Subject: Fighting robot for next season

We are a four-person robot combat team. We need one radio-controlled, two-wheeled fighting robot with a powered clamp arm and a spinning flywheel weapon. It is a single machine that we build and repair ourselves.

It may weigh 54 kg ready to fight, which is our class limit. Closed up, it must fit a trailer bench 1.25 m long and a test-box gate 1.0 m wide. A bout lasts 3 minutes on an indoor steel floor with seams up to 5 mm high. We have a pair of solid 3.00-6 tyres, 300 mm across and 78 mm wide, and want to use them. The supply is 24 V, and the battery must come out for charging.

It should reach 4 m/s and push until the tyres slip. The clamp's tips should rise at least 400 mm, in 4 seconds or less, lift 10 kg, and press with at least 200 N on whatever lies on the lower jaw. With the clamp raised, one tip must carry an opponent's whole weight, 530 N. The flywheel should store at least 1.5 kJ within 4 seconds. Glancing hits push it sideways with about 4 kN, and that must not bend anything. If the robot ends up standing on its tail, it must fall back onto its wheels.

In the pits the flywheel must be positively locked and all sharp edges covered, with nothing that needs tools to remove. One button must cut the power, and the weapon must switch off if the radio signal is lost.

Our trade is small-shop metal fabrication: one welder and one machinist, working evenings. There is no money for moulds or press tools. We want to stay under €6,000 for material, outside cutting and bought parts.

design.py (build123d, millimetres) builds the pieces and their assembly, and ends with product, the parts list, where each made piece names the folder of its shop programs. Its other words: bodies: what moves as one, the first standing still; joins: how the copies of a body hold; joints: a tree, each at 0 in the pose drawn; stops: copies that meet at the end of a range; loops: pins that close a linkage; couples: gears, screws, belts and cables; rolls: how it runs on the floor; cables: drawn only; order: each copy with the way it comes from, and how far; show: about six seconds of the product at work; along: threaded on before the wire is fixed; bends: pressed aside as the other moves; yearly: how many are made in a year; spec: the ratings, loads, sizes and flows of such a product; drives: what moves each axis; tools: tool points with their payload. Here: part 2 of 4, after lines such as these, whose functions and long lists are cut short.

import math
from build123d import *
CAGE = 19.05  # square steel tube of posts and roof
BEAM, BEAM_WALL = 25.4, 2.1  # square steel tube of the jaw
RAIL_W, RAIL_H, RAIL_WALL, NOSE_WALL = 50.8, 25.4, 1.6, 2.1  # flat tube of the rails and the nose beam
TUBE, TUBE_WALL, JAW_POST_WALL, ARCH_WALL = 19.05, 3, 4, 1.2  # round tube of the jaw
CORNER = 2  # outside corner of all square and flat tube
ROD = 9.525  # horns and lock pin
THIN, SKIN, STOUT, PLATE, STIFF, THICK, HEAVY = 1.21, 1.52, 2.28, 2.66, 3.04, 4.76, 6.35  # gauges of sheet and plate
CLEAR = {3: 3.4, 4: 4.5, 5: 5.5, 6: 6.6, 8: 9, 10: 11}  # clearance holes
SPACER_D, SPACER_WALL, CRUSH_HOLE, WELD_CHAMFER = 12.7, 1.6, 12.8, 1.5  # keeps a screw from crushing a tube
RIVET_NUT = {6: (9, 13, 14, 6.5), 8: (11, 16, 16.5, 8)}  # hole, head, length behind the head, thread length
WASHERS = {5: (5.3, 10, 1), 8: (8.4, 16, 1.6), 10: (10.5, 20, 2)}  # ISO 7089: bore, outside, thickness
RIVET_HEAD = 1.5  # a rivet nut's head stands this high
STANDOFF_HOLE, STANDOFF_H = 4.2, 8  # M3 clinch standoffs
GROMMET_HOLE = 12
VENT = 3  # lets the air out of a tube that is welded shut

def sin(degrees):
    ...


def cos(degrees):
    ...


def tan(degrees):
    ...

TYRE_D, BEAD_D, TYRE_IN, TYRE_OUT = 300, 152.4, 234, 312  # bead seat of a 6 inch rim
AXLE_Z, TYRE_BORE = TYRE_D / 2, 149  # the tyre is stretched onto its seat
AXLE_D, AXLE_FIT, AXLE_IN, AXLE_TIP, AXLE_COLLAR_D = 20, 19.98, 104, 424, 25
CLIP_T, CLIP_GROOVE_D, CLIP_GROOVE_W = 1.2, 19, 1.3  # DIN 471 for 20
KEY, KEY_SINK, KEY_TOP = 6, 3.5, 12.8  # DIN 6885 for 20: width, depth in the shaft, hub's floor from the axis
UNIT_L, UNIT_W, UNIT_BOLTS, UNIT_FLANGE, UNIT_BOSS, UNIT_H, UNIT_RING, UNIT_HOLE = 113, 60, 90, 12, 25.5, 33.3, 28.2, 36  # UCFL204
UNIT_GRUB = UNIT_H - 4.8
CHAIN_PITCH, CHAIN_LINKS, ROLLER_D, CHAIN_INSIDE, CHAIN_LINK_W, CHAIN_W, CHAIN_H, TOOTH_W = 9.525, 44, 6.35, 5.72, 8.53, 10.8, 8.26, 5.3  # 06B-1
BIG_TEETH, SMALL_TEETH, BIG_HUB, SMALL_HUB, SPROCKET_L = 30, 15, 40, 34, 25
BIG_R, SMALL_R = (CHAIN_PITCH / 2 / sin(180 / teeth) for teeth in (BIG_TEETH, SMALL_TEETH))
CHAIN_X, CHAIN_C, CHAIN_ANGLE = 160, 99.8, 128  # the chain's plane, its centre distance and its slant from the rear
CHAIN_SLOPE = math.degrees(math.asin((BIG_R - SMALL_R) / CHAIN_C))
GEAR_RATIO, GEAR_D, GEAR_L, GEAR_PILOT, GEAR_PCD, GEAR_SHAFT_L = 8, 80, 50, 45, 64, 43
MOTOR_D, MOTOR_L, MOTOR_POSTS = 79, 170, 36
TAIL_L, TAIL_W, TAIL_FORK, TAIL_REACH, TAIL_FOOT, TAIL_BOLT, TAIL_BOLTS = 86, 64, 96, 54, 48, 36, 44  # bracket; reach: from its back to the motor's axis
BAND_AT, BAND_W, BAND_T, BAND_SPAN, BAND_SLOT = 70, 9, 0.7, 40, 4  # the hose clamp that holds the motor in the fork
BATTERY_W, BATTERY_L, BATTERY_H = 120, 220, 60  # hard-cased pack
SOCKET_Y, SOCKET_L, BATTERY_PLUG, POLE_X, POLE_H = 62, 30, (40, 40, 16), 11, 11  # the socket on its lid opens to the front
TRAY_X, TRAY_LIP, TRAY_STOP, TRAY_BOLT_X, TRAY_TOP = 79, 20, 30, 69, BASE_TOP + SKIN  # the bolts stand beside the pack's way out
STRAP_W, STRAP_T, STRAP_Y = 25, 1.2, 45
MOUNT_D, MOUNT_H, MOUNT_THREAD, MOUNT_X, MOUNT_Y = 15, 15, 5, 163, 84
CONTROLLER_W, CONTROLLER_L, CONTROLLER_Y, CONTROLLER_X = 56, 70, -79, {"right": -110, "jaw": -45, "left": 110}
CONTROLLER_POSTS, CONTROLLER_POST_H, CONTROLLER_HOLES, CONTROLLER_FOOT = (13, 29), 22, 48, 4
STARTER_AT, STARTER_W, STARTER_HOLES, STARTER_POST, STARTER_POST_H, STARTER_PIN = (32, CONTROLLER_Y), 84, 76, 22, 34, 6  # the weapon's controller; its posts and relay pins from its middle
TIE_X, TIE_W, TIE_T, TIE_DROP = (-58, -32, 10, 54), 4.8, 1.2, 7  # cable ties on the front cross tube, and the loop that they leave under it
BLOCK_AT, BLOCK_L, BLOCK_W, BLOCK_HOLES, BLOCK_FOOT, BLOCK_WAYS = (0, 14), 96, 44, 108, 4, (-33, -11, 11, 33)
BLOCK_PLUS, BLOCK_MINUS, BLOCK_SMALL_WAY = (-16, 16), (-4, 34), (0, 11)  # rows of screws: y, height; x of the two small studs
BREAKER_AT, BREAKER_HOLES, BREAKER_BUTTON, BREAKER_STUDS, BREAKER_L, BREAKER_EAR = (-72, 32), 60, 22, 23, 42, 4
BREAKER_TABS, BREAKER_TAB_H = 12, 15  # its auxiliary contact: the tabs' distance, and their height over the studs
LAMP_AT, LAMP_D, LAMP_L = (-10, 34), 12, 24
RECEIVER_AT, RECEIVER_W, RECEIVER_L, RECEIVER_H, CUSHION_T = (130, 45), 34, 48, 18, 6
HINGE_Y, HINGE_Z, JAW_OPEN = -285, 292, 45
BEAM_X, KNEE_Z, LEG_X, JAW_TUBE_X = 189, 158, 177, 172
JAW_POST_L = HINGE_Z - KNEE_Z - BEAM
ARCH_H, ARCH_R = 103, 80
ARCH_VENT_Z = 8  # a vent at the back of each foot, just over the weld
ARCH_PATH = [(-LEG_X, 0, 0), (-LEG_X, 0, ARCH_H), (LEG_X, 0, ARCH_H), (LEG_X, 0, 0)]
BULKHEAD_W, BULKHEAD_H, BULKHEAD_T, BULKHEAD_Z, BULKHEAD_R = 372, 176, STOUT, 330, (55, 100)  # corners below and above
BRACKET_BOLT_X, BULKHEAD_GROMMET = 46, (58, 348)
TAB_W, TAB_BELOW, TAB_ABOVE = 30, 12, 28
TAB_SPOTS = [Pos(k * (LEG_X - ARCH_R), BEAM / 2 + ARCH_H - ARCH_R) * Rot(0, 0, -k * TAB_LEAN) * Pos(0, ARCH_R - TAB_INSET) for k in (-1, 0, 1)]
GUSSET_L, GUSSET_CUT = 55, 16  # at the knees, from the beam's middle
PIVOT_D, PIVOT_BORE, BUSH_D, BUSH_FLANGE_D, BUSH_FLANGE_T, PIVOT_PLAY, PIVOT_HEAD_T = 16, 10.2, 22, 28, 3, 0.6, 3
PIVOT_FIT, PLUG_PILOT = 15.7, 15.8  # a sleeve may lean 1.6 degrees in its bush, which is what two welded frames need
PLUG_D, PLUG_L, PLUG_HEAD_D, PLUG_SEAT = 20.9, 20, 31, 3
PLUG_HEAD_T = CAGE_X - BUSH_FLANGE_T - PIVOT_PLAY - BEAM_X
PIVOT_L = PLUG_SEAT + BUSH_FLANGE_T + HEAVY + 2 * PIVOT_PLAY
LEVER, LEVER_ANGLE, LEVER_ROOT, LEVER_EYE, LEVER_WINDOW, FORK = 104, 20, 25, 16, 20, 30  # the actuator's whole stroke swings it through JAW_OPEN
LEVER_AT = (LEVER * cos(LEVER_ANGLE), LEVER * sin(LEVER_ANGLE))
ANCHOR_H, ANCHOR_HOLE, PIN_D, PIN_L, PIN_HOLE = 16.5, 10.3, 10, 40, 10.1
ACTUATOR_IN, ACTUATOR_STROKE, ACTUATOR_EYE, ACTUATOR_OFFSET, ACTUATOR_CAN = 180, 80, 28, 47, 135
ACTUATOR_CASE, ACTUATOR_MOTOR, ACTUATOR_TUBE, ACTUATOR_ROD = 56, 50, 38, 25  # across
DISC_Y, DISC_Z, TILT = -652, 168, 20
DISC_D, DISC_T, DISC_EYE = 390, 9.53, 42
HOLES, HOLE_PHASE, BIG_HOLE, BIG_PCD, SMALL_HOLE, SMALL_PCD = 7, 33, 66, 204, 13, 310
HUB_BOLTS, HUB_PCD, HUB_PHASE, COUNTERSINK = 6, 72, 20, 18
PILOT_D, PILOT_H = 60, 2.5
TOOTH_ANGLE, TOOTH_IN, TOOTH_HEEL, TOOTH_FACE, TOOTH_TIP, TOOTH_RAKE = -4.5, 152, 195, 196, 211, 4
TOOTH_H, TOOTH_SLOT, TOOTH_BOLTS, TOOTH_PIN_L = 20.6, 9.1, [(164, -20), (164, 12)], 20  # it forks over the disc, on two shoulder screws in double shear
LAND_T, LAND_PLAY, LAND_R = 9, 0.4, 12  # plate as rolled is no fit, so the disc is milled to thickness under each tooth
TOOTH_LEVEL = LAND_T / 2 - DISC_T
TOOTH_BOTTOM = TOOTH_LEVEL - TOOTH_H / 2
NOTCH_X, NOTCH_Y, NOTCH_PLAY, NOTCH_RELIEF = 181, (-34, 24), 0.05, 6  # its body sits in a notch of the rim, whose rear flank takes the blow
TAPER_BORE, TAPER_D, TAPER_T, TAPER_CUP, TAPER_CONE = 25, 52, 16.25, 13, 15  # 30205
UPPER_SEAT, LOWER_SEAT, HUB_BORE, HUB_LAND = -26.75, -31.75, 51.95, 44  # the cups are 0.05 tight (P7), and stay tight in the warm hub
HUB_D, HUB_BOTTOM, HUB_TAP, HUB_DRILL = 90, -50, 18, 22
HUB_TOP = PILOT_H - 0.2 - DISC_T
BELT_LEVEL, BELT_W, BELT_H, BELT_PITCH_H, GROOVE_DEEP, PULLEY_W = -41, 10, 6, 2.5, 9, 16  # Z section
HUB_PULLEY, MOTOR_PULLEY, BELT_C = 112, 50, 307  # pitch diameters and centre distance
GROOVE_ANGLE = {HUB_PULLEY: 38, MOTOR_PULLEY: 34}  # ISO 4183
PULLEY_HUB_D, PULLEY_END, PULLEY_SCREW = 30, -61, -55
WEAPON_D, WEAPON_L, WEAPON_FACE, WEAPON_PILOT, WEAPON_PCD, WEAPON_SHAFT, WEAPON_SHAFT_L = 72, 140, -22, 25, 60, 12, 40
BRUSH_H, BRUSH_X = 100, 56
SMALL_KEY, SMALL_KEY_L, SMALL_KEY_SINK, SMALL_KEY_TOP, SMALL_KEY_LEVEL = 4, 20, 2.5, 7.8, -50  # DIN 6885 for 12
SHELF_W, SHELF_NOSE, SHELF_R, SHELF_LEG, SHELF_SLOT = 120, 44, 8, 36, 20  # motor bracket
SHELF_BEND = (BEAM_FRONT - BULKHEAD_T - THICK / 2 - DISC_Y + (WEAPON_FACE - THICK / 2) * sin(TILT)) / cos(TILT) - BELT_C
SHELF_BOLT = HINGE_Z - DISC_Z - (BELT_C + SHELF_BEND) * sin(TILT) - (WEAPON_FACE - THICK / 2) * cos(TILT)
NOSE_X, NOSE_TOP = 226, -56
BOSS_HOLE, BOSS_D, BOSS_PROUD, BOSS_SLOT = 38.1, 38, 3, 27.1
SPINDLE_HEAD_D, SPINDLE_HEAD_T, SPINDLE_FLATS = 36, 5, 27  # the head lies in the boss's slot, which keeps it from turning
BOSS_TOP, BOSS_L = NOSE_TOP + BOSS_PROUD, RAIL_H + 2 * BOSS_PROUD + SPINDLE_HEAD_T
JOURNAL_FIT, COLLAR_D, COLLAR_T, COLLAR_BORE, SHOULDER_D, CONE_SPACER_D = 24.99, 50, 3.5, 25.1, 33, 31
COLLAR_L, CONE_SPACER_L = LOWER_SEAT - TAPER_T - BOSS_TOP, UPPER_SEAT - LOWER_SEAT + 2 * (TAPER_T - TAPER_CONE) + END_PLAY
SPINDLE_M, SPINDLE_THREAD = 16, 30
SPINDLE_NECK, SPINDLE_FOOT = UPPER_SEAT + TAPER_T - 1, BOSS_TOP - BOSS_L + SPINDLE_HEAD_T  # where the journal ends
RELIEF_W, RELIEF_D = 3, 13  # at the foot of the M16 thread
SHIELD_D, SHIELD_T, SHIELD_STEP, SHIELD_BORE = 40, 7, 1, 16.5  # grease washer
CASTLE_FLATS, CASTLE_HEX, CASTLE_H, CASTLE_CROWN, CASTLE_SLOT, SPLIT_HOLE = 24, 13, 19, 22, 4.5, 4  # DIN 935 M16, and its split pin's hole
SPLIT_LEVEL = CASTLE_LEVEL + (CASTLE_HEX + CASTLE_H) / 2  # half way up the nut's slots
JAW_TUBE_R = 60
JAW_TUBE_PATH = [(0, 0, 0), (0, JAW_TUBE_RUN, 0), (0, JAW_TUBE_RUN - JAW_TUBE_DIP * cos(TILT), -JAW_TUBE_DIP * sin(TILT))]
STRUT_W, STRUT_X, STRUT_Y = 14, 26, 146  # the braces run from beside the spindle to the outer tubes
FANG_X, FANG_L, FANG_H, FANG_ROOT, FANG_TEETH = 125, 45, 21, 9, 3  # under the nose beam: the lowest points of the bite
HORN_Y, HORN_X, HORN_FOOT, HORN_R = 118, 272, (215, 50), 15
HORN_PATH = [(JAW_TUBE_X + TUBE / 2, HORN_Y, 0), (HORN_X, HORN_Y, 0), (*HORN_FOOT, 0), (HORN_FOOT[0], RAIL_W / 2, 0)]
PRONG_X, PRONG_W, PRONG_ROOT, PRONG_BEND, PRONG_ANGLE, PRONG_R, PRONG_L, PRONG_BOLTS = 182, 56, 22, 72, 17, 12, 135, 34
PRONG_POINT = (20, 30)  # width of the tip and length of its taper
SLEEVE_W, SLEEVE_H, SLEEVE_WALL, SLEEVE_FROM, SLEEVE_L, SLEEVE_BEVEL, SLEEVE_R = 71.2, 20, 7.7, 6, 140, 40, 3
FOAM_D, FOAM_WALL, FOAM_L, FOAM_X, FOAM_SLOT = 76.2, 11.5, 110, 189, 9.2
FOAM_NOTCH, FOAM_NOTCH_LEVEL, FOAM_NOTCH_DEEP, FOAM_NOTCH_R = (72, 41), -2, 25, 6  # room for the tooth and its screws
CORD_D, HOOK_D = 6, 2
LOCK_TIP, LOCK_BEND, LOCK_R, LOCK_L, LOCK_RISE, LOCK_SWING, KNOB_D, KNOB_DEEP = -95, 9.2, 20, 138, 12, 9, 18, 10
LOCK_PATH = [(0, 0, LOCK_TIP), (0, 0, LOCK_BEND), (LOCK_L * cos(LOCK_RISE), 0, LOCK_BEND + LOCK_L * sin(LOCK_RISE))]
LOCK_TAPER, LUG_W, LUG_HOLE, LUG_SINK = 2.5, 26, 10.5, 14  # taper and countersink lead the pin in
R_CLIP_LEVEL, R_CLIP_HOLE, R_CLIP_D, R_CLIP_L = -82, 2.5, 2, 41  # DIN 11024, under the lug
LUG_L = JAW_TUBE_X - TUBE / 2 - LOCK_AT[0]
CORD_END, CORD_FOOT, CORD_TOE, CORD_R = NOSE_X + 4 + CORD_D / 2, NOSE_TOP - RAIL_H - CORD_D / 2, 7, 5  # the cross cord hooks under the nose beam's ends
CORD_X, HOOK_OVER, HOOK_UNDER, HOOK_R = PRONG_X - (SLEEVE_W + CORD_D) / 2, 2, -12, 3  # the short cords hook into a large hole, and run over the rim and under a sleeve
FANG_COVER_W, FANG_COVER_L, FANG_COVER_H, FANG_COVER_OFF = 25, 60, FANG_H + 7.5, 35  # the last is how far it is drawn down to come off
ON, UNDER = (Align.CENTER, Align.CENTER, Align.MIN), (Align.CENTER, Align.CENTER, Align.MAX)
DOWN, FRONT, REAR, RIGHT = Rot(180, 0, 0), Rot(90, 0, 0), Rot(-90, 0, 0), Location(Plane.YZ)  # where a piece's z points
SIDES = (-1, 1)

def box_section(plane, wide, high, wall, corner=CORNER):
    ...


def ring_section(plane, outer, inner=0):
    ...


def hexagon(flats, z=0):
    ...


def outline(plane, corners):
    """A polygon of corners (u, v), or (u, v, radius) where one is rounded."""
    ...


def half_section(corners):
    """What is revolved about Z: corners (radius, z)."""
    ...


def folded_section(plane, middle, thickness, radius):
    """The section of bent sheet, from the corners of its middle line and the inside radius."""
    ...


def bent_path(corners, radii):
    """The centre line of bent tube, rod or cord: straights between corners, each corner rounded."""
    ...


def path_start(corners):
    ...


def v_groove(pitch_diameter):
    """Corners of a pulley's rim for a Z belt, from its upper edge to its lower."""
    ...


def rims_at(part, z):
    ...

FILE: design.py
# ================================================================ the jaw, TIG-welded
def make_hinge_beam():
    with BuildPart() as beam:
        extrude(box_section(Plane.YZ, BEAM, BEAM, BEAM_WALL), BEAM_X, both=True)
        with Locations([Pos(side * BRACKET_BOLT_X, 0, 0) * FRONT for side in SIDES]):
            Hole(CRUSH_HOLE / 2)
        chamfer([edge for edge in beam.edges().filter_by(GeomType.CIRCLE) if abs(edge.arc_center.Y) > BEAM / 2 - 0.01], WELD_CHAMFER)  # takes the weld, which is ground flush
    return beam.part


def make_knee_beam():
    with BuildPart() as beam:
        extrude(box_section(Plane.YZ, BEAM, BEAM, BEAM_WALL), BEAM_X, both=True)
        with GridLocations(LEG_X, 0, 3, 1):  # posts and jaw tubes breathe through these
            Cylinder(VENT / 2, BEAM, align=ON, mode=Mode.SUBTRACT)
        with Locations([Pos(k * JAW_TUBE_X, 0, 0) * FRONT for k in (-1, 0, 1)]):
            Cylinder(VENT / 2, BEAM, align=ON, mode=Mode.SUBTRACT)
    return beam.part


def make_nose_beam():
    with BuildPart() as beam:
        extrude(box_section(Plane.YZ, RAIL_W, RAIL_H, NOSE_WALL), NOSE_X, both=True)
        Hole(BOSS_HOLE / 2)
        with GridLocations(2 * PRONG_X, 0, 2, 1):
            with GridLocations(PRONG_BOLTS, 0, 2, 1):
                Hole(CRUSH_HOLE / 2)
    return beam.part


def make_crush_tube():
    with BuildPart() as tube:
        extrude(ring_section(Plane.XY, SPACER_D, SPACER_D - 2 * SPACER_WALL), -BEAM)
    return tube.part


def make_jaw_post():
    with BuildPart() as post:
        extrude(ring_section(Plane.XY, TUBE, TUBE - 2 * JAW_POST_WALL), JAW_POST_L)
    return post.part


def make_jaw_tube():
    with BuildPart() as tube:
        sweep(ring_section(path_start(JAW_TUBE_PATH), TUBE, TUBE - 2 * TUBE_WALL), bent_path(JAW_TUBE_PATH, [JAW_TUBE_R]))
    return tube.part


def make_arch():
    with BuildPart() as arch:
        sweep(ring_section(path_start(ARCH_PATH), TUBE, TUBE - 2 * ARCH_WALL), bent_path(ARCH_PATH, [ARCH_R] * 2))
        with Locations([Pos(side * LEG_X, 0, ARCH_VENT_Z) * REAR for side in SIDES]):  # it breathes, and the plating bath drains, through these
            Cylinder(VENT / 2, TUBE, align=ON, mode=Mode.SUBTRACT)
    return arch.part


def make_horn():
    with BuildPart() as horn:
        sweep(ring_section(path_start(HORN_PATH), ROD), bent_path(HORN_PATH, [HORN_R] * 2))
    return horn.part


def make_jaw_brace():
    """A diagonal in the nose beam's middle plane, from its rear face to the side of an outer tube."""
    beam, tube = RAIL_W / 2, JAW_TUBE_X - TUBE / 2
    lean = math.degrees(math.atan2(STRUT_Y - beam, tube - STRUT_X))
    foot, head = STRUT_W / 2 / sin(lean), STRUT_W / 2 / cos(lean)
    with BuildPart() as brace:
        extrude(outline(Plane.XY, [(STRUT_X - foot, beam), (STRUT_X + foot, beam), (tube, STRUT_Y - head), (tube, STRUT_Y + head)]), THICK / 2, both=True)
    return brace.part


def make_knee_gusset():
    """Between a post and its jaw tube; the origin is the knee beam's middle."""
    edge = TUBE / 2
    with BuildPart() as gusset:
        extrude(outline(Plane.XY, [(-edge, GUSSET_CUT), (-edge, GUSSET_L), (-GUSSET_L, edge), (-GUSSET_CUT, edge)]), STIFF / 2, both=True)
    return gusset.part


def make_fang():
    """Hangs from the nose beam; its teeth are raked to the rear, against a pull."""
    pitch = FANG_L / FANG_TEETH
    teeth = [corner for k in range(FANG_TEETH) for corner in ((k * pitch - FANG_L / 2, -FANG_ROOT, 1.5), ((k + 1) * pitch - FANG_L / 2, -FANG_H))]
    with BuildPart() as fang:
        extrude(outline(Plane.XY, [(-FANG_L / 2, 0), *teeth, (FANG_L / 2, 0)]), THICK / 2, both=True)
    return fang.part


def make_lever():
    """Forks over the hinge beam; the origin is the hinge."""
    (u, v), eye, root = LEVER_AT, LEVER_EYE, LEVER_ROOT
    with BuildPart() as lever:
        extrude(outline(Plane.XY, [(-10, -root, 4), (root, -root, 20), (u + eye + 3, v - eye / 2, 12), (u + eye / 2, v + eye + 3, 12), (-10, root, 4)]), THICK, dir=(0, 0, 1))
        Box(BEAM, BEAM + 0.2, 2 * THICK, mode=Mode.SUBTRACT)
        with Locations(LEVER_AT):
            Hole(PIN_HOLE / 2)
        with Locations((0.6 * u, 0.6 * v)):
            Hole(LEVER_WINDOW / 2)
    return lever.part


def make_bulkhead_tab():
    with BuildPart() as tab:
        with BuildSketch():
            with Locations((0, (TAB_ABOVE - TAB_BELOW) / 2)):
                RectangleRounded(TAB_W, TAB_ABOVE + TAB_BELOW, 5)
        extrude(amount=STIFF)
        Hole(CLEAR[6] / 2)
    return tab.part


def make_lock_lug():
    half = LUG_W / 2
    with BuildPart() as lug:
        extrude(outline(Plane.XY, [(LUG_L, -half), (LUG_L, half), (-half, half, 12), (-half, -half, 12)]), THICK, dir=(0, 0, 1))
        with Locations((0, 0, THICK)):
            CounterSinkHole(LUG_HOLE / 2, LUG_SINK / 2, counter_sink_angle=90)
    return lug.part


def make_beam_plug():
    with BuildPart() as plug:
        Cylinder(PLUG_D / 2, PLUG_L, align=UNDER)
        chamfer(rims_at(plug, -PLUG_L), 1)
        Cylinder(PLUG_HEAD_D / 2, PLUG_HEAD_T, align=ON)
        Hole(10 / 2)  # M10
        with Locations((0, 0, PLUG_HEAD_T)):  # pilots the pivot sleeve
            Cylinder(PLUG_PILOT / 2, PLUG_SEAT, align=UNDER, mode=Mode.SUBTRACT)
    return plug.part


def make_spindle_boss():
    with BuildPart() as boss:
        extrude(ring_section(Plane.XY, BOSS_D, TAPER_BORE), BOSS_L)
        chamfer(rims_at(boss, BOSS_L)[-1], 0.6)
        Box(BOSS_SLOT, BOSS_D, SPINDLE_HEAD_T, align=ON, mode=Mode.SUBTRACT)
        chamfer(rims_at(boss, SPINDLE_HEAD_T)[0], 0.6)
    return boss.part


def make_pivot_sleeve():
    with BuildPart() as sleeve:
        Cylinder(PIVOT_FIT / 2, PIVOT_L, align=UNDER)
        chamfer(rims_at(sleeve, -PIVOT_L), 0.5)
        Cylinder(BUSH_FLANGE_D / 2, PIVOT_HEAD_T, align=ON)
        Hole(PIVOT_BORE / 2)
    return sleeve.part


def make_bulkhead():
    """The origin is on the hinge's line."""
    half, low, top = BULKHEAD_W / 2, BULKHEAD_Z - BULKHEAD_H / 2 - HINGE_Z, BULKHEAD_Z + BULKHEAD_H / 2 - HINGE_Z
    with BuildPart() as bulkhead:
        extrude(outline(Plane.XY, [(-half, low, BULKHEAD_R[0]), (half, low, BULKHEAD_R[0]), (half, top, BULKHEAD_R[1]), (-half, top, BULKHEAD_R[1])]), BULKHEAD_T, dir=(0, 0, 1))
        with GridLocations(2 * BRACKET_BOLT_X, 0, 2, 1):
            Hole(CLEAR[8] / 2)
        with Locations(TAB_SPOTS):
            Hole(CLEAR[6] / 2)
        with Locations([(side * BULKHEAD_GROMMET[0], BULKHEAD_GROMMET[1] - HINGE_Z) for side in SIDES]):
            Hole(GROMMET_HOLE / 2)
    return bulkhead.part


def make_motor_bracket():
    """A shelf parallel to the flywheel, and a leg on the bulkhead; the origin is under the motor's axis."""
    lean, half = 90 - TILT, SHELF_W / 2
    along = lambda length: (SHELF_BEND + length * cos(lean), THICK / 2 + length * sin(lean))
    with BuildPart() as bracket:
        extrude(folded_section(Plane.YZ, [(-SHELF_NOSE, THICK / 2), along(0), along(SHELF_LEG)], THICK, SHELF_R), half, both=True)
        top = SHELF_BEND + SHELF_LEG
        plan = [(-half, top), (-half, SHELF_NOSE - 4, 20), (-36, -SHELF_NOSE, 20), (36, -SHELF_NOSE, 20), (half, SHELF_NOSE - 4, 20), (half, top)]
        extrude(outline(Plane.XY, [corner[:2] if corner[1] > 0 else corner for corner in plan]), 2 * SHELF_LEG, dir=(0, 0, 1), mode=Mode.INTERSECT)
        with BuildSketch():  # the motor slides to tension the belt
            SlotCenterToCenter(SHELF_SLOT, WEAPON_PILOT + 0.3, rotation=90)
            with PolarLocations(WEAPON_PCD / 2, 4, 45, rotate=False):
                SlotCenterToCenter(SHELF_SLOT, CLEAR[5], rotation=90)
        extrude(amount=THICK, mode=Mode.SUBTRACT)
        with Locations([Pos(side * BRACKET_BOLT_X, *along(SHELF_BOLT)) * Rot(lean, 0, 0) for side in SIDES]):
            Cylinder(CLEAR[8] / 2, 2 * THICK, mode=Mode.SUBTRACT)
    return bracket.part


BLADE = Pos(0, -PRONG_BEND, THICK / 2) * Rot(-PRONG_ANGLE, 0, 0)  # the prong's blade runs from here to -y


def make_prong():
    middle = [(PRONG_ROOT, THICK / 2), (-PRONG_BEND, THICK / 2), (-PRONG_BEND - PRONG_L * cos(PRONG_ANGLE), THICK / 2 + PRONG_L * sin(PRONG_ANGLE))]
    with BuildPart() as prong:
        extrude(folded_section(Plane.YZ, middle, THICK, PRONG_R), PRONG_W / 2, both=True)
        for side in SIDES:
            corner = [(side * PRONG_POINT[0] / 2, -PRONG_L), (side * PRONG_W / 2, -PRONG_L), (side * PRONG_W / 2, PRONG_POINT[1] - PRONG_L)]
            extrude(outline(Plane(BLADE), corner), THICK, both=True, mode=Mode.SUBTRACT)
        with GridLocations(PRONG_BOLTS, 0, 2, 1):
            Hole(CLEAR[8] / 2)
    return prong.part


# ================================================================ the flywheel; z = 0 is its upper face
def make_spindle():
    """A through bolt: its nut clamps boss, collar, cones, spacer and grease washer into one solid stack."""
    neck, foot, top, end = SPINDLE_NECK, SPINDLE_FOOT, SPINDLE_NECK + SPINDLE_THREAD, SPINDLE_FOOT - SPINDLE_HEAD_T
    thread, relief, journal, head = SPINDLE_M / 2, RELIEF_D / 2, JOURNAL_FIT / 2, SPINDLE_HEAD_D / 2
    with BuildPart() as spindle:
        revolve(half_section([(0, top), (relief, top), (thread, top - 1.5), (thread, neck + RELIEF_W), (relief, neck + RELIEF_W), (relief, neck), (journal - 0.5, neck), (journal, neck - 0.5),
                              (journal, foot), (head, foot), (head, end), (0, end)]), Axis.Z)
        with Locations([(side * (SPINDLE_FLATS + SPINDLE_HEAD_D) / 2, 0, end) for side in SIDES]):
            Box(SPINDLE_HEAD_D, SPINDLE_HEAD_D, SPINDLE_HEAD_T, align=ON, mode=Mode.SUBTRACT)
        with Locations(Pos(0, 0, SPLIT_LEVEL) * RIGHT):
            Hole(SPLIT_HOLE / 2)
    return spindle.part


def make_spindle_collar():
    """Lies on the boss, carries the lower cone and keeps the grease in."""
    with BuildPart() as collar:
        extrude(ring_section(Plane.XY, COLLAR_D, COLLAR_BORE), COLLAR_T)
        extrude(ring_section(Plane.XY, SHOULDER_D, COLLAR_BORE), COLLAR_L)
    return collar.part


def make_bearing_spacer():
    """Between the cones. It is turned long, and ground to their gap as measured in the hub, cups pressed in, plus the end play."""
    with BuildPart() as spacer:
        extrude(ring_section(Plane.XY, CONE_SPACER_D, COLLAR_BORE), CONE_SPACER_L)
    return spacer.part


def make_grease_washer():
    with BuildPart() as washer:
        extrude(ring_section(Plane.XY, SHOULDER_D, SHIELD_BORE), SHIELD_STEP)
        extrude(ring_section(Plane.XY.offset(SHIELD_STEP), SHIELD_D, SHIELD_BORE), SHIELD_T - SHIELD_STEP)
    return washer.part


def make_flywheel_hub():
    top, bore, groove = HUB_TOP, HUB_BORE / 2, v_groove(HUB_PULLEY)
    with BuildPart() as hub:
        revolve(half_section([(bore + 0.5, top), (PILOT_D / 2 - 0.52, top), (PILOT_D / 2 - 0.02, top - 0.5), (PILOT_D / 2 - 0.02, -DISC_T), (HUB_D / 2, -DISC_T), (HUB_D / 2, groove[0][1]), *groove[:-1],
                              (groove[-1][0], HUB_BOTTOM), (bore + 0.5, HUB_BOTTOM), (bore, HUB_BOTTOM + 0.5), (bore, LOWER_SEAT), (HUB_LAND / 2, LOWER_SEAT), (HUB_LAND / 2, UPPER_SEAT),
                              (bore, UPPER_SEAT), (bore, top - 0.5)]), Axis.Z)
        with Locations((0, 0, -DISC_T)):
            with PolarLocations(HUB_PCD / 2, HUB_BOLTS, HUB_PHASE):
                Cylinder(8 / 2, HUB_TAP, align=UNDER, mode=Mode.SUBTRACT)  # M8
                Cylinder(6.8 / 2, HUB_DRILL, align=UNDER, mode=Mode.SUBTRACT)
    return hub.part


def tooth_land():
    """A little larger than a tooth's cheek; it runs out in the corner holes of the notch, whose flanks keep the whole thickness."""
    with BuildSketch() as land:
        with Locations((TOOTH_IN - LAND_PLAY, NOTCH_Y[0] - LAND_PLAY)):
            RectangleRounded(NOTCH_X + LAND_R - TOOTH_IN, NOTCH_Y[1] - NOTCH_Y[0] + 2 * LAND_PLAY, LAND_R, align=(Align.MIN, Align.MIN))
    return land.sketch


def make_flywheel():
    floor, rear, front = NOTCH_X - NOTCH_PLAY, NOTCH_Y[0] - NOTCH_PLAY, NOTCH_Y[1] + NOTCH_PLAY
    with BuildPart() as disc:
        with BuildSketch():
            Circle(DISC_D / 2)
            Circle(DISC_EYE / 2, mode=Mode.SUBTRACT)
            with PolarLocations(BIG_PCD / 2, HOLES, HOLE_PHASE):
                Circle(BIG_HOLE / 2, mode=Mode.SUBTRACT)
            with PolarLocations(SMALL_PCD / 2, HOLES, HOLE_PHASE):
                Circle(SMALL_HOLE / 2, mode=Mode.SUBTRACT)
            with PolarLocations(0, 2, TOOTH_ANGLE):
                with Locations((floor, rear)):
                    Rectangle(TOOTH_TIP - floor, front - rear, align=(Align.MIN, Align.MIN), mode=Mode.SUBTRACT)
                with Locations((floor, rear), (floor, front)):
                    Circle(NOTCH_RELIEF / 2, mode=Mode.SUBTRACT)
        extrude(amount=-DISC_T)
        with BuildSketch():
            with PolarLocations(0, 2, TOOTH_ANGLE):
                add(tooth_land())
        extrude(amount=LAND_T - DISC_T, mode=Mode.SUBTRACT)
        with Locations((0, 0, -DISC_T)):
            Cylinder(PILOT_D / 2, PILOT_H, align=ON, mode=Mode.SUBTRACT)
        with PolarLocations(HUB_PCD / 2, HUB_BOLTS, HUB_PHASE):
            CounterSinkHole(CLEAR[8] / 2, COUNTERSINK / 2, counter_sink_angle=90)
        with PolarLocations(0, 2, TOOTH_ANGLE):
            with Locations(TOOTH_BOLTS):
                Hole(PIN_HOLE / 2)
    return disc.part


def make_tooth():
    """Forks over the flywheel and sits in its notch; the raked point leads at +y, the back falls away behind it."""
    rear, front = NOTCH_Y
    plan = [(TOOTH_IN, rear, 12), (TOOTH_HEEL, rear, 2), (TOOTH_TIP, front + TOOTH_RAKE), (TOOTH_FACE, front, 8), (TOOTH_IN, front, 12)]
    with BuildPart() as tooth:
        extrude(outline(Plane.XY.offset(TOOTH_BOTTOM), plan), TOOTH_H, dir=(0, 0, 1))
        with Locations((0, 0, TOOTH_LEVEL)):
            Box(2 * NOTCH_X, DISC_D, TOOTH_SLOT, mode=Mode.SUBTRACT)
        with Locations(TOOTH_BOLTS):
            Hole(PIN_HOLE / 2)
    return tooth.part


def make_motor_pulley():
    groove = v_groove(MOTOR_PULLEY)
    with BuildPart() as pulley:
        revolve(half_section([(WEAPON_SHAFT / 2, groove[0][1]), *groove, (PULLEY_HUB_D / 2, groove[-1][1]), (PULLEY_HUB_D / 2, PULLEY_END), (WEAPON_SHAFT / 2, PULLEY_END)]), Axis.Z)
        with Locations((SMALL_KEY_TOP / 2, 0, PULLEY_END)):
            Box(SMALL_KEY_TOP, SMALL_KEY, -PULLEY_END, align=ON, mode=Mode.SUBTRACT)
        with Locations(Pos(0, 0, PULLEY_SCREW) * REAR):
            Cylinder(5 / 2, PULLEY_HUB_D, align=ON, mode=Mode.SUBTRACT)  # M5
    return pulley.part


# ================================================================ safety gear
def tooth_notch():
    with BuildSketch(Plane.YZ.offset(-FOAM_D / 2)) as notch:
        with Locations((0, FOAM_NOTCH_LEVEL)):
            RectangleRounded(*FOAM_NOTCH, FOAM_NOTCH_R)
    return notch.sketch


def make_tooth_cover():
    """Foam tube, slit to grip the flywheel's rim."""
    with BuildPart() as cover:
        extrude(ring_section(Plane.XZ, FOAM_D, FOAM_D - 2 * FOAM_WALL), FOAM_L / 2, both=True)
        with Locations((-FOAM_D / 2, 0, -DISC_T / 2)):
            Box(FOAM_D, FOAM_L, FOAM_SLOT, mode=Mode.SUBTRACT)
        extrude(tooth_notch(), FOAM_NOTCH_DEEP, mode=Mode.SUBTRACT)
    return cover.part


def make_prong_sleeve():
    with BuildPart() as sleeve:
        extrude(box_section(Plane.XZ, SLEEVE_W, SLEEVE_H, SLEEVE_WALL, SLEEVE_R), SLEEVE_L + SLEEVE_H)
        split(bisect_by=Plane(Pos(0, -SLEEVE_L, 0) * Rot(90 - SLEEVE_BEVEL, 0, 0)), keep=Keep.BOTTOM)
    return sleeve.part


def make_fang_cover():
    """Foam block, slit to take a fang; the origin is on the nose beam's underside."""
    with BuildPart() as cover:
        Box(FANG_COVER_W, FANG_COVER_L, FANG_COVER_H, align=UNDER)
        fillet(cover.edges().filter_by(Axis.X).group_by(Axis.Z)[0], CORD_R)
        Box(THICK, FANG_L, FANG_H, align=UNDER, mode=Mode.SUBTRACT)
    return cover.part


def make_lock_pin():
    with BuildPart() as pin:
        sweep(ring_section(path_start(LOCK_PATH), ROD), bent_path(LOCK_PATH, [LOCK_R]))
        chamfer(pin.faces().filter_by(GeomType.PLANE).edges(), LOCK_TAPER)
        with Locations(Pos(0, 0, R_CLIP_LEVEL) * RIGHT):
            Cylinder(R_CLIP_HOLE / 2, 2 * ROD, mode=Mode.SUBTRACT)
    return pin.part


def make_knob():
    with BuildPart() as knob:
        Sphere(KNOB_D / 2)
        Cylinder(ROD / 2 + 0.04, KNOB_DEEP, align=UNDER, mode=Mode.SUBTRACT)
    return knob.part


def make_cord(corners, radii):
    with BuildPart() as cord:
        sweep(ring_section(path_start(corners), CORD_D), bent_path(corners, radii))
    return cord.part


def make_cord_hook(corners):
    with BuildPart() as hook:
        sweep(ring_section(path_start(corners), HOOK_D), bent_path(corners, [HOOK_R] * 2))
    return hook.part


# ================================================================ bought: fasteners
SCREW_SIZES = {3: (5.6, 2.4, 2), 4: (7.6, 2.2, 2.5), 5: (9.5, 2.75, 3), 6: (10.5, 3.3, 4), 8: (14, 4.4, 5), 10: (17.5, 5.5, 6)}  # button or pan head: across, high, key
CAP_SIZES = {6: (10, 5), 8: (13, 6)}  # ISO 4762: head, key
NUT_SIZES = {4: (7, 3.2, 5), 6: (10, 5.2, 7), 8: (13, 6.8, 9.2), 10: (16, 8.4, 11.4)}  # ISO 10511: flats, hexagon, overall


def make_button_screw(d, length):
    across, high, key = SCREW_SIZES[d]
    with BuildPart() as screw:
        revolve(half_section([(0, -length), (d / 2 - 0.5, -length), (d / 2, 0.5 - length), (d / 2, 0), (across / 2, 0), (across / 2, high / 4, high / 4), (0.35 * across, high, high), (0, high)]), Axis.Z)
        extrude(hexagon(key, high), -0.6 * high, mode=Mode.SUBTRACT)
    return screw.part


def make_cap_screw(d, length):
    across, key = CAP_SIZES[d]
    with BuildPart() as screw:
        Cylinder(across / 2, d, align=ON)
        Cylinder(d / 2, length, align=UNDER)
        chamfer(rims_at(screw, d) + rims_at(screw, -length), 0.5)
        extrude(hexagon(key, d), -0.55 * d, mode=Mode.SUBTRACT)
    return screw.part


def make_countersunk_screw(length):
    with BuildPart() as screw:  # ISO 10642 M8
        Cylinder(4, length, align=UNDER)
        Cone(4, 8.95, 4.95, align=UNDER)
        extrude(hexagon(5), -3.5, mode=Mode.SUBTRACT)
    return screw.part


def make_hex_bolt(d, length, high, flange=0):
    with BuildPart() as bolt:
        extrude(hexagon(NUT_SIZES[d][0]), high)
        Cylinder(d / 2, length, align=UNDER)
        chamfer(rims_at(bolt, -length), 0.6)
        if flange:
            Cylinder(flange / 2, 1.1, align=ON)
    return bolt.part


def make_set_screw(d, length):
    with BuildPart() as screw:
        Cylinder(d / 2, length, align=UNDER)
        chamfer(rims_at(screw, -length), 0.6)
        extrude(hexagon(d / 2), -d / 2, mode=Mode.SUBTRACT)
    return screw.part


def make_shoulder_screw(length):
    with BuildPart() as screw:  # ISO 7379
        revolve(half_section([(0, -13), (3.3, -13), (4, -12.3), (4, -2.8), (3.1, -2.8), (3.1, 0), (PIN_D / 2 - 0.3, 0), (PIN_D / 2, 0.3), (PIN_D / 2, length), (8, length), (8, length + 7, 0.7), (0, length + 7)]), Axis.Z)
        extrude(hexagon(5, length + 7), -4.2, mode=Mode.SUBTRACT)
    return screw.part


def make_lock_nut(d):
    flats, high, overall = NUT_SIZES[d]
    with BuildPart() as nut:
        extrude(hexagon(flats), high)
        with Locations((0, 0, high)):
            Cone(0.47 * flats, 0.4 * flats, overall - high, align=ON)
        Hole(d / 2)
    return nut.part


def make_castle_nut():
    with BuildPart() as nut:
        extrude(hexagon(CASTLE_FLATS), CASTLE_HEX)
        Cylinder(CASTLE_CROWN / 2, CASTLE_H, align=ON)
        with Locations((0, 0, CASTLE_HEX)):
            with PolarLocations(0, 3):
                Box(CASTLE_FLATS, CASTLE_SLOT, CASTLE_H, align=ON, mode=Mode.SUBTRACT)
        Hole(SPINDLE_M / 2)
    return nut.part


def make_split_pin():
    """ISO 1234 4 x 32, opened behind the castle nut's crown; the origin is the foot of its eye."""
    wire, eye_w, eye_h, legs, opened = 3.6, 7.1, 8, (36, 32), 100
    gap = 0.01 * wire  # half the play between the legs
    r, h = (eye_w - wire) / 2 + gap, eye_h - eye_w / 2  # inside of the eye, and its centre
    r_foot = (h * h + gap * gap - r * r) / (2 * (r - gap))
    x, z = (r_foot + gap) * r / (r_foot + r), r_foot * h / (r_foot + r)
    with BuildPart() as pin:
        for side, length in zip((1, -1), legs):
            with BuildSketch() as section:  # half-round wire, the flat inside
                Circle(wire / 2)
                with Locations((side * (gap - wire), 0)):
                    Rectangle(2 * wire, 2 * wire, mode=Mode.SUBTRACT)
            x_bent, z_bent = side * (gap + wire - wire * cos(opened)), -CASTLE_CROWN - wire * sin(opened)
            tail = length - CASTLE_CROWN - wire * math.radians(opened)
            with BuildLine(Plane.XZ) as leg:
                Line((side * gap, 0), (side * gap, -CASTLE_CROWN))
                TangentArc((side * gap, -CASTLE_CROWN), (x_bent, z_bent), tangent=(0, -1))
                Line((x_bent, z_bent), (x_bent + side * tail * sin(opened), z_bent - tail * cos(opened)))
            sweep(section.sketch, path=leg.line)
        with BuildLine(Plane.XZ) as eye_line:
            foot = TangentArc((-gap, 0), (-x, z), tangent=(0, 1))
            eye = TangentArc((-x, z), (x, z), tangent=foot % 1)
            TangentArc((x, z), (gap, 0), tangent=eye % 1)
        sweep(section.sketch, path=eye_line.line)
    return pin.part

def make_r_clip():
    """Its straight leg lies along x in the lock pin's cross hole, and its loop at -x."""
    grip, loop, bend, y = (ROD + R_CLIP_D) / 2 + 0.05, 2.4 * R_CLIP_D, 2 * R_CLIP_D, 3.2 * R_CLIP_D
    x = math.sqrt((grip + bend) ** 2 - y ** 2)  # the bends before and behind the pin have their centres at (-x, y) and (x, y)
    back = -x - math.sqrt((bend + loop) ** 2 - (y - loop) ** 2)
    f, g, tip = loop / (loop + bend), grip / (grip + bend), R_CLIP_L + back - loop - R_CLIP_D / 2
    with BuildPart() as clip:
        with BuildLine() as wire:
            Line((tip, 0), (back, 0))
            a = TangentArc((back, 0), (back + f * (-x - back), loop + f * (y - loop)), tangent=(-1, 0))
            b = TangentArc(a @ 1, (-g * x, g * y), tangent=a % 1)
            c = TangentArc(b @ 1, (g * x, g * y), tangent=b % 1)
            TangentArc(c @ 1, (x + 0.77 * bend, y - 0.64 * bend), tangent=c % 1)  # the lip
        sweep(ring_section(Plane((tip, 0, 0), z_dir=(-1, 0, 0)), R_CLIP_D), path=wire.line)
        chamfer(clip.faces().filter_by(Plane.YZ).sort_by(Axis.X)[-1].edges(), 0.2 * R_CLIP_D)
    return clip.part


def make_washer(d):
    bore, outside, thick = WASHERS[d]
    with BuildPart() as washer:
        extrude(ring_section(Plane.XY, outside, bore), thick)
    return washer.part


def make_rivet_nut(d):
    hole, head, long, thread = RIVET_NUT[d]
    with BuildPart() as nut:
        revolve(half_section([(d / 2, -long), (hole / 2 - 0.4, -long), (hole / 2 - 0.05, 0.4 - long), (hole / 2 - 0.05, 0), (head / 2, 0), (head / 2, RIVET_HEAD),
                              (d / 2 + 0.15, RIVET_HEAD), (d / 2 + 0.15, thread - long), (d / 2, thread - long)]), Axis.Z)
    return nut.part


def make_standoff():
    with BuildPart() as standoff:
        extrude(ring_section(Plane.XY, STANDOFF_HOLE, 3), STANDOFF_H)
    return standoff.part


def make_key(size, length):
    with BuildPart() as key:  # DIN 6885 A
        with BuildSketch():
            SlotOverall(length, size)
        extrude(amount=size)
        chamfer(key.edges().group_by(Axis.Z)[0] + key.edges().group_by(Axis.Z)[-1], 0.25)
    return key.part


def make_circlip():
    inner = CLIP_GROOVE_D / 2
    with BuildPart() as clip:  # DIN 471
        with BuildSketch():
            with Locations((0, 0.5)):
                Circle(inner + 2.1)
            with Locations((-3.8, -0.6 * inner), (3.8, -0.6 * inner)):
                Rectangle(4, inner + 4, align=(Align.CENTER, Align.MAX))
            Circle(inner + 4, mode=Mode.INTERSECT)
            Circle(inner, mode=Mode.SUBTRACT)
            Rectangle(3.6, 2 * inner, align=(Align.CENTER, Align.MAX), mode=Mode.SUBTRACT)
            with Locations((-3.8, -10.9), (3.8, -10.9)):
                Circle(1, mode=Mode.SUBTRACT)
        extrude(amount=CLIP_T)
    return clip.part


def make_tube_plug(wide, high, wall):
    with BuildPart() as plug:
        with BuildSketch():
            RectangleRounded(wide, high, CORNER)
        extrude(amount=4)
        fillet(plug.edges().group_by(Axis.Z)[-1], 1.5)
        extrude(box_section(Plane.XY, wide - 2 * wall, high - 2 * wall, 2, 1), -8)
    return plug.part


def make_grommet(panel):
    with BuildPart() as grommet:
        revolve(half_section([(4, 2, 0.4), (8, 2, 0.8), (8, 0, 0.8), (GROMMET_HOLE / 2, 0), (GROMMET_HOLE / 2, -panel), (8, -panel, 0.8), (8, -panel - 2, 0.8), (4, -panel - 2, 0.4)]), Axis.Z)
    return grommet.part


def make_cable_tie():
    """Round a tube of the cage, with a lead under it."""
    half = CAGE / 2
    inside = [(-half, half, CORNER), (-half, -half - TIE_DROP, 4), (half, -half - TIE_DROP, 4), (half, half, CORNER)]
    with BuildPart() as tie:
        extrude(outline(Plane.YZ, [(u + math.copysign(TIE_T, u), v + math.copysign(TIE_T, v), r + TIE_T) for u, v, r in inside]), TIE_W / 2, both=True)
        with Locations((0, half + 2.5, 0)):
            Box(TIE_W + 3, 5, 7)
        extrude(outline(Plane.YZ, inside), TIE_W, both=True, mode=Mode.SUBTRACT)
    return tie.part


def make_hose_clamp():
    """Round a gear motor and through its tail support, whose back is z = 0."""
    radius, half = MOTOR_D / 2, BAND_SPAN / 2
    lean = math.degrees(math.asin(radius / math.hypot(half, TAIL_REACH)) - math.atan2(half, TAIL_REACH))
    u, v = radius * cos(lean), TAIL_REACH - radius * sin(lean)
    with BuildPart() as clamp:
        with BuildSketch(Plane.YZ):
            with BuildLine():
                Polyline((-u, v), (-half, 0), (half, 0), (u, v))
                ThreePointArc((u, v), (0, TAIL_REACH + radius), (-u, v))
            inside = make_face()
            offset(amount=BAND_T)
            add(inside, mode=Mode.SUBTRACT)
        extrude(amount=BAND_W / 2, both=True)
        with Locations((0, radius + 5, TAIL_REACH)):  # the worm's housing and head
            Box(BAND_W + 3, 9.4, 14)
            extrude(hexagon(7, TAIL_REACH - 7).moved(Pos(0, radius + 5.5)), -6)
    return clamp.part


def make_battery_strap():
    """Webbing round battery and tray, whose underside is z = 0."""
    lip, side, top = TRAY_X + SKIN, BATTERY_W / 2, SKIN + BATTERY_H
    inside = outline(Plane.XY, [(-lip, 0, 2 * SKIN), (lip, 0, 2 * SKIN), (lip, TRAY_LIP), (side, top), (-side, top), (-lip, TRAY_LIP)])
    with BuildPart() as strap:
        with BuildSketch(Plane.XZ):
            add(inside)
            offset(amount=STRAP_T)
            add(inside, mode=Mode.SUBTRACT)
        extrude(amount=STRAP_W / 2, both=True)
        with Locations((side - 18, 0, top)):  # cam buckle
            Box(28, STRAP_W + 6, 9, align=ON)
    return strap.part


def make_mount_plate():
    with BuildPart() as plate:
        Cylinder(MOUNT_D / 2 - 0.3, 1.5, align=ON)
        Cylinder(3.1, MOUNT_THREAD + 1, align=ON)
        Cylinder(4 / 2, MOUNT_THREAD, align=ON, mode=Mode.SUBTRACT)
    return plate.part


def make_mount_rubber():
    with BuildPart() as rubber:
        with Locations((0, 0, 1.5)):
            Cylinder(MOUNT_D / 2, MOUNT_H - 3, align=ON)
        with Locations((0, 0, 0), (0, 0, MOUNT_H)):
            Cylinder(3.1, 2 * MOUNT_THREAD + 2, mode=Mode.SUBTRACT)
    return rubber.part


# ================================================================ bought: bearings, drives, wheels
def make_bearing_unit_housing():
    """UCFL204 with its insert's outer ring and seals."""
    ear = (UNIT_L - UNIT_BOLTS) / 2
    slope = math.degrees(math.asin((UNIT_W / 2 - ear) / (UNIT_BOLTS / 2)))
    flank = [(UNIT_W / 2 * sin(slope), UNIT_W / 2 * cos(slope)), (UNIT_BOLTS / 2 + ear * sin(slope), ear * cos(slope))]
    with BuildPart() as housing:
        Cylinder(UNIT_W / 2, UNIT_FLANGE, align=ON)
        with GridLocations(UNIT_BOLTS, 0, 2, 1):
            Cylinder(ear, UNIT_FLANGE, align=ON)
        for side in SIDES:
            extrude(outline(Plane.XY, [(side * u, v) for u, v in flank] + [(side * u, -v) for u, v in flank[::-1]]), UNIT_FLANGE, dir=(0, 0, 1))
        with Locations((0, 0, UNIT_FLANGE)):
            Cone(UNIT_W / 2 - 2, UNIT_W / 2 - 2.5, UNIT_BOSS - UNIT_FLANGE, align=ON)
        with Locations(Pos(0, 0, 20) * Rot(0, 0, 50) * RIGHT):  # grease nipple
            Cylinder(3, UNIT_W / 2 + 6, align=ON)
        Cylinder(24, 6.5, align=ON, mode=Mode.SUBTRACT)
        with Locations((0, 0, UNIT_BOSS)):
            Cylinder(21, 2, align=UNDER, mode=Mode.SUBTRACT)
        Hole(UNIT_RING / 2 + 0.05)
        with GridLocations(UNIT_BOLTS, 0, 2, 1):
            Hole(6)
    return housing.part


def make_bearing_unit_ring():
    with BuildPart() as ring:
        extrude(ring_section(Plane.XY.offset(UNIT_H), UNIT_RING, AXLE_D), -31)
        with Locations(Pos(0, 0, UNIT_GRUB) * REAR):
            Cylinder(6 / 2, UNIT_RING, align=ON, mode=Mode.SUBTRACT)
    return ring.part


def make_taper_cup():
    with BuildPart() as cup:
        revolve(half_section([(20.5, 0), (TAPER_D / 2, 0, 1), (TAPER_D / 2, TAPER_CUP), (23.7, TAPER_CUP)]), Axis.Z)
    return cup.part


def make_taper_cone():
    with BuildPart() as cone:
        revolve(half_section([(TAPER_BORE / 2, TAPER_T - TAPER_CONE), (15.8, TAPER_T - TAPER_CONE), (15.8, 3.2), (15.2, 3.2), (17, 13.4), (19.1, 13.4), (19.1, TAPER_T), (TAPER_BORE / 2, TAPER_T, 1)]), Axis.Z)
        with PolarLocations(19.25, 16):
            with Locations(Pos(0, 0, 8.3) * Rot(0, 11.9, 0)):
                Cone(2.97, 3.31, 10.2)
    return cone.part


def make_sprocket(teeth, hub):
    """06B, bored 20 with a keyway; a gap and the keyway point along x."""
    pitch, seat = CHAIN_PITCH / 2 / sin(180 / teeth), 0.51 * ROLLER_D
    with BuildPart() as sprocket:
        with BuildSketch(Plane.XY.offset(-TOOTH_W / 2)):
            Circle(pitch + 1.9)
            with PolarLocations(pitch, teeth):
                Circle(seat, mode=Mode.SUBTRACT)
                Polygon((-1.2, 3), (-1.2, -3), (3, -4.7), (3, 4.7), align=None, mode=Mode.SUBTRACT)
        extrude(amount=TOOTH_W)
        extrude(ring_section(Plane.XY.offset(-TOOTH_W / 2), hub), SPROCKET_L)
        Hole(AXLE_D / 2)
        with Locations((KEY_TOP / 2, 0, 0)):
            Box(KEY_TOP, KEY, 2 * SPROCKET_L, mode=Mode.SUBTRACT)
        with Locations(Pos(0, 0, SPROCKET_L / 2) * REAR):
            Cylinder(6 / 2, hub, align=ON, mode=Mode.SUBTRACT)
    return sprocket.part


CHAIN_RUN = CHAIN_C * cos(CHAIN_SLOPE) / CHAIN_PITCH  # one straight, in pitches
BIG_PHASE, SMALL_PHASE = 90 - CHAIN_SLOPE, 90 - CHAIN_SLOPE + CHAIN_RUN % 1 * 360 / SMALL_TEETH  # where each sprocket has a roller


def chain_pins():
    """Clockwise from where the chain leaves the large sprocket, which stands on the origin."""
    wrap, small, pins = SMALL_TEETH * (0.5 - CHAIN_SLOPE / 180), Vector(CHAIN_C, 0), []
    for k in range(CHAIN_LINKS):
        if k < CHAIN_RUN:
            pins.append(Vector(k * CHAIN_PITCH, BIG_R).rotate(Axis.Z, -CHAIN_SLOPE))
        elif k < CHAIN_RUN + wrap:
            pins.append(small + Vector(0, SMALL_R).rotate(Axis.Z, -CHAIN_SLOPE - (k - CHAIN_RUN) * 360 / SMALL_TEETH))
        elif k < 2 * CHAIN_RUN + wrap:
            pins.append(small + Vector((CHAIN_RUN + wrap - k) * CHAIN_PITCH, -SMALL_R).rotate(Axis.Z, CHAIN_SLOPE))
        else:
            pins.append(Vector(BIG_R, 0).rotate(Axis.Z, BIG_PHASE + (CHAIN_LINKS - k) * 360 / BIG_TEETH))
    return pins


def make_chain():
    pins = chain_pins()
    links = [Location((a + b) / 2, (0, 0, math.degrees(math.atan2(b.Y - a.Y, b.X - a.X)))) for a, b in zip(pins, pins[1:] + pins[:1])]
    with BuildPart() as chain:
        with Locations(pins):
            Cylinder(ROLLER_D / 2, CHAIN_LINK_W + 0.4)
        for places, inside, outside in ((links[::2], CHAIN_INSIDE, CHAIN_LINK_W), (links[1::2], CHAIN_LINK_W + 0.2, CHAIN_W)):
            with BuildSketch(Plane.XY.offset(inside / 2), Plane.XY.offset(-outside / 2)):
                with Locations(places):
                    SlotCenterToCenter(CHAIN_PITCH, CHAIN_H)
            extrude(amount=(outside - inside) / 2)
    return chain.part


def make_belt():
    """The flywheel's pulley stands on the origin, the motor's on +y."""
    big, small = HUB_PULLEY / 2, MOTOR_PULLEY / 2
    slope = math.degrees(math.asin((big - small) / BELT_C))
    leave, arrive = (big * cos(slope), big * sin(slope)), (small * cos(slope), BELT_C + small * sin(slope))
    low = BELT_W / 2 - BELT_H * tan(GROOVE_ANGLE[HUB_PULLEY] / 2)
    across = Plane(origin=leave, x_dir=(cos(slope), sin(slope), 0), z_dir=(-sin(slope), cos(slope), 0))
    with BuildPart() as belt:
        with BuildLine() as pitch_line:
            Line(leave, arrive)
            ThreePointArc(arrive, (0, BELT_C + small), (-arrive[0], arrive[1]))
            Line((-arrive[0], arrive[1]), (-leave[0], leave[1]))
            ThreePointArc((-leave[0], leave[1]), (0, -big), leave)
        sweep(outline(across, [(BELT_PITCH_H, -BELT_W / 2), (BELT_PITCH_H, BELT_W / 2), (BELT_PITCH_H - BELT_H, low), (BELT_PITCH_H - BELT_H, -low)]), pitch_line.wire())
    return belt.part


def make_tyre():
    middle, shoulder = (TYRE_IN + TYRE_OUT) / 2, TYRE_D / 2 - 10
    with BuildPart() as tyre:
        with BuildSketch(Plane.XZ) as section:
            with BuildLine():
                Polyline((shoulder, TYRE_IN), (TYRE_BORE / 2, TYRE_IN), (TYRE_BORE / 2, TYRE_OUT), (shoulder, TYRE_OUT))
                ThreePointArc((shoulder, TYRE_OUT), (TYRE_D / 2, middle), (shoulder, TYRE_IN))
            make_face()
            fillet(section.vertices().group_by(Axis.X)[-1].sort_by(Axis.Y)[0], 22)
            fillet(section.vertices().sort_by_distance((shoulder, TYRE_OUT, 0))[0], 5)
            with Locations((TYRE_D / 2 - 1, middle - 12), (TYRE_D / 2 - 1, middle + 12)):  # two ribs' grooves
                Circle(1.5, mode=Mode.SUBTRACT)
        revolve(axis=Axis.Z)
    return tyre.part


def make_gear_motor():
    """Its face is z = 0."""
    tail = -GEAR_L - MOTOR_L
    with BuildPart() as motor:
        Cylinder(GEAR_D / 2, GEAR_L, align=UNDER)
        Cylinder(MOTOR_D / 2, -tail, align=UNDER)
        chamfer(rims_at(motor, tail) + rims_at(motor, 0), 1.5)
        with BuildSketch(Plane.XY.offset(tail + 30), Plane.XY.offset(-GEAR_L - 14), Plane.XY.offset(-22)):  # seams of the end bells and the ring gear
            Circle(GEAR_D)
            Circle(MOTOR_D / 2 - 0.6, mode=Mode.SUBTRACT)
        extrude(amount=1, mode=Mode.SUBTRACT)
        Cylinder(GEAR_PILOT / 2, 3, align=ON)
        with Locations((0, 0, tail)):
            with GridLocations(MOTOR_POSTS, 0, 2, 1):  # M6 terminals
                Cylinder(6, 4, align=UNDER)
                Cylinder(3, 14, align=UNDER)
        Cylinder(AXLE_D / 2 + 0.05, 40, mode=Mode.SUBTRACT)
        with PolarLocations(GEAR_PCD / 2, 4, 45):
            Cylinder(6 / 2, 15, align=UNDER, mode=Mode.SUBTRACT)
    return motor.part


def make_motor_shaft(d, length, key, key_length, key_sink, key_at):
    with BuildPart() as shaft:
        extrude(ring_section(Plane.XY.offset(-20), d - 0.01), length + 20)
        chamfer(rims_at(shaft, length), 0.6)
        with BuildSketch(Plane.YZ.offset(d / 2 - key_sink)):
            with Locations((0, key_at)):
                SlotOverall(key_length, key, rotation=90)
        extrude(amount=key, mode=Mode.SUBTRACT)
    return shaft.part


def make_weapon_motor():
    """Its face is z = 0, and its shaft points down."""
    with BuildPart() as motor:
        Cylinder(WEAPON_D / 2, WEAPON_L, align=ON)
        fillet(rims_at(motor, WEAPON_L), 2.5)
        with BuildSketch(Plane.XY.offset(12), Plane.XY.offset(WEAPON_L - 24)):  # seams of the end bells
            Circle(WEAPON_D)
            Circle(WEAPON_D / 2 - 0.8, mode=Mode.SUBTRACT)
        extrude(amount=1.2, mode=Mode.SUBTRACT)
        Cylinder(WEAPON_PILOT / 2, 3, align=UNDER)
        with Locations(Pos(0, 0, BRUSH_H) * RIGHT):  # brush holders with their terminals
            Cylinder(10, 2 * BRUSH_X - 12)
            Cylinder(3, 2 * BRUSH_X + 8)
        with Locations((0, 0, WEAPON_L)):
            Cylinder(4.5, 3, align=UNDER, mode=Mode.SUBTRACT)  # the shaft's end
            with PolarLocations(28, 4, 10):  # tie bolts
                Cylinder(3, 2, align=UNDER, mode=Mode.SUBTRACT)
        Cylinder(WEAPON_SHAFT / 2 + 0.05, 40, mode=Mode.SUBTRACT)
        with PolarLocations(WEAPON_PCD / 2, 4, 45):
            Cylinder(5 / 2, 11, align=ON, mode=Mode.SUBTRACT)
    return motor.part


def make_actuator_body():
    """The origin is its lower pin."""
    with BuildPart() as body:
        with BuildSketch(Plane.XY.offset(17)):
            with Locations((-ACTUATOR_OFFSET / 2, 0)):
                SlotCenterToCenter(ACTUATOR_OFFSET, ACTUATOR_CASE)
        extrude(amount=28)
        fillet(body.edges().group_by(Axis.Z)[0] + body.edges().group_by(Axis.Z)[-1], 2.5)
        Box(ACTUATOR_EYE, 22, 20, align=ON)
        with Locations(RIGHT):
            Cylinder(11, ACTUATOR_EYE)
            Cylinder(PIN_HOLE / 2, ACTUATOR_EYE, mode=Mode.SUBTRACT)
        with Locations((0, 0, 45)):
            Cylinder(ACTUATOR_TUBE / 2, ACTUATOR_IN - 67, align=ON)
            with Locations((-ACTUATOR_OFFSET, 0)):
                Cylinder(ACTUATOR_MOTOR / 2, ACTUATOR_CAN - 45, align=ON)
            Cylinder(ACTUATOR_ROD / 2 + 0.1, ACTUATOR_IN, align=ON, mode=Mode.SUBTRACT)
    return body.part


def make_actuator_rod():
    """The origin is its pin."""
    with BuildPart() as rod:
        Cylinder(ACTUATOR_ROD / 2, ACTUATOR_IN - 45, align=UNDER)
        with Locations(RIGHT):
            Cylinder(13, ACTUATOR_EYE)
            Cylinder(PIN_HOLE / 2, ACTUATOR_EYE, mode=Mode.SUBTRACT)
    return rod.part


# ================================================================ bought: electrics
def make_battery():
    """Its socket and its handle stand on the lid, at the rear."""
    wide, long, high = BATTERY_PLUG
    with BuildPart() as battery:
        Box(BATTERY_W, BATTERY_L, BATTERY_H, align=ON)
        fillet(battery.edges().filter_by(Axis.Z), 6)
        fillet(battery.edges().group_by(Axis.Z)[0], 2.5)
        extrude(box_section(Plane.XY.offset(BATTERY_H - 14), BATTERY_W + 2, BATTERY_L + 2, 1.6, 7), 0.8, mode=Mode.SUBTRACT)  # the lid's seam
        with Locations((0, SOCKET_Y + SOCKET_L / 2, BATTERY_H)):
            Box(wide + 4, SOCKET_L, POLE_H + high / 2 + 2, align=ON)
        with Locations((0, SOCKET_Y, BATTERY_H + POLE_H)):
            Box(wide, long, high, mode=Mode.SUBTRACT)
        with BuildSketch(Plane.XZ.offset(2 - BATTERY_L / 2)):  # the handle
            with Locations((0, BATTERY_H)):
                RectangleRounded(100, 64, 12)
                RectangleRounded(84, 48, 4, mode=Mode.SUBTRACT)
        extrude(amount=8)
    return battery.part


def make_battery_plug():
    """The origin is the socket's mouth."""
    wide, long, high = BATTERY_PLUG
    with BuildPart() as plug:
        with Locations((0, -long / 4)):
            Box(wide + 0.04, 1.5 * long, high)
        fillet(plug.edges().filter_by(Axis.Y).group_by(Axis.Z)[-1], 3)
        chamfer(plug.faces().sort_by(Axis.Y)[-1].edges(), 0.8)
    return plug.part


def make_speed_controller():
    """Supply terminals at +y, motor terminals at -y, a 40 mm fan over the transistors."""
    with BuildPart() as controller:
        Box(CONTROLLER_W, CONTROLLER_L, CONTROLLER_FOOT, align=ON)
        Box(CONTROLLER_W - 18, CONTROLLER_L, 14, align=ON)
        with GridLocations(2 * CONTROLLER_POSTS[0], 2 * CONTROLLER_POSTS[1], 2, 2):
            Cylinder(4, CONTROLLER_POST_H + 2, align=ON)
        with GridLocations(8, 0, 4, 1):
            Box(4.5, 32, 30, align=ON)
        with BuildSketch(Plane.XY.offset(30)):
            RectangleRounded(38, 40, 4)
            Circle(18, mode=Mode.SUBTRACT)
            Circle(9)
            with PolarLocations(13.5, 7):
                Rectangle(11, 4, rotation=30)
        extrude(amount=10)
        with Locations((0, CONTROLLER_POSTS[1], 14)):  # keyed three-way socket for the receiver's lead
            Box(10, 5, 8, align=ON)
        with GridLocations(CONTROLLER_HOLES, 0, 2, 1):
            Hole(CLEAR[4] / 2)
    return controller.part


def make_weapon_controller():
    """Supply terminals and the pins of its line relay at +y, motor terminals at -y, fins between them."""
    with BuildPart() as controller:
        Box(STARTER_W, CONTROLLER_L, CONTROLLER_FOOT, align=ON)
        Box(STARTER_W - 20, CONTROLLER_L, 24, align=ON)
        with GridLocations(2 * STARTER_POST, 2 * CONTROLLER_POSTS[1], 2, 2):
            Cylinder(4, STARTER_POST_H + 3, align=ON)
        with GridLocations(7, 0, 9, 1):
            Box(2.5, 36, 42, align=ON)
        with Locations([(side * STARTER_PIN, CONTROLLER_POSTS[1]) for side in SIDES]):
            Cylinder(2, STARTER_POST_H, align=ON)
        with GridLocations(STARTER_HOLES, 0, 2, 1):
            Hole(CLEAR[4] / 2)
    return controller.part


def make_fuse_block():
    with BuildPart() as block:
        Box(BLOCK_HOLES + 12, 20, BLOCK_FOOT, align=ON)
        Box(BLOCK_L, BLOCK_W, 10, align=ON)
        with Locations((0, 6)):
            Box(BLOCK_L, 30, 26, align=ON)
        for y, high in (BLOCK_PLUS, BLOCK_MINUS):
            with Locations([(x, y) for x in BLOCK_WAYS]):
                Cylinder(3.5, high + 2, align=ON)
        with Locations([(BLOCK_WAYS[k] - 9, 6, 26) for k in (0, 2, 3)]):  # MAXI blade fuses, ISO 8820-3 type E
            Box(8.9, 29.2, 21.6, align=ON)
        with Locations([(x, 10, 26) for x in (BLOCK_WAYS[1] - 9, BLOCK_WAYS[3] + 9)]):  # ATO blade fuses, type C
            Box(5.1, 19.1, 12.3, align=ON)
        with Locations(Pos(0, 10, 18) * RIGHT):  # supply studs: plus at -x, minus at +x
            Cylinder(4, BLOCK_L + 8)
        with Locations([Pos(x, 0, 18) * REAR for x in BLOCK_SMALL_WAY]):  # the board's way
            Cylinder(2, BLOCK_W / 2 + 2, align=ON)
        with GridLocations(BLOCK_HOLES, 0, 2, 1):
            Hole(CLEAR[4] / 2)
    return block.part


def make_breaker():
    """Its face lies on z = 0, the button looks up through the panel."""
    with BuildPart() as breaker:
        with BuildSketch():
            SlotOverall(BREAKER_HOLES + 14, 22)
        extrude(amount=-BREAKER_EAR)
        with BuildSketch():
            RectangleRounded(44, 42, 5)
        extrude(amount=12 - BREAKER_L)
        with GridLocations(BREAKER_STUDS, 0, 2, 1):
            Cylinder(3, BREAKER_L, align=UNDER)
        with Locations([(side * BREAKER_TABS / 2, -BREAKER_TAB_H) for side in SIDES]):  # 6.3 mm tabs of the auxiliary contact
            Box(6.3, 0.8, BREAKER_L - 4, align=UNDER)
        Cylinder(BREAKER_BUTTON / 2, 9, align=ON)
        fillet(rims_at(breaker, 9), 2)
        with GridLocations(BREAKER_HOLES, 0, 2, 1):
            Hole(CLEAR[4] / 2)
    return breaker.part


def make_lamp():
    with BuildPart() as lamp:
        revolve(half_section([(0, -LAMP_L), (LAMP_D / 2, -LAMP_L), (LAMP_D / 2, 0), (7, 0), (7, 2, 0.7), (4, 2), (4, 3.5, 1.4), (0, 3.5)]), Axis.Z)
    return lamp.part


def make_lamp_nut():
    with BuildPart() as nut:
        extrude(hexagon(15), 2.5)
        Hole(LAMP_D / 2)
    return nut.part


def make_receiver():
    with BuildPart() as receiver:
        Box(RECEIVER_W, RECEIVER_L, RECEIVER_H, align=ON)
        fillet(receiver.edges().filter_by(Axis.Z), 3)
        with Locations((0, -RECEIVER_L / 2, RECEIVER_H / 2)):  # four keyed three-way sockets
            with GridLocations(6, 0, 4, 1):
                Box(3.5, 12, 9)
    return receiver.part
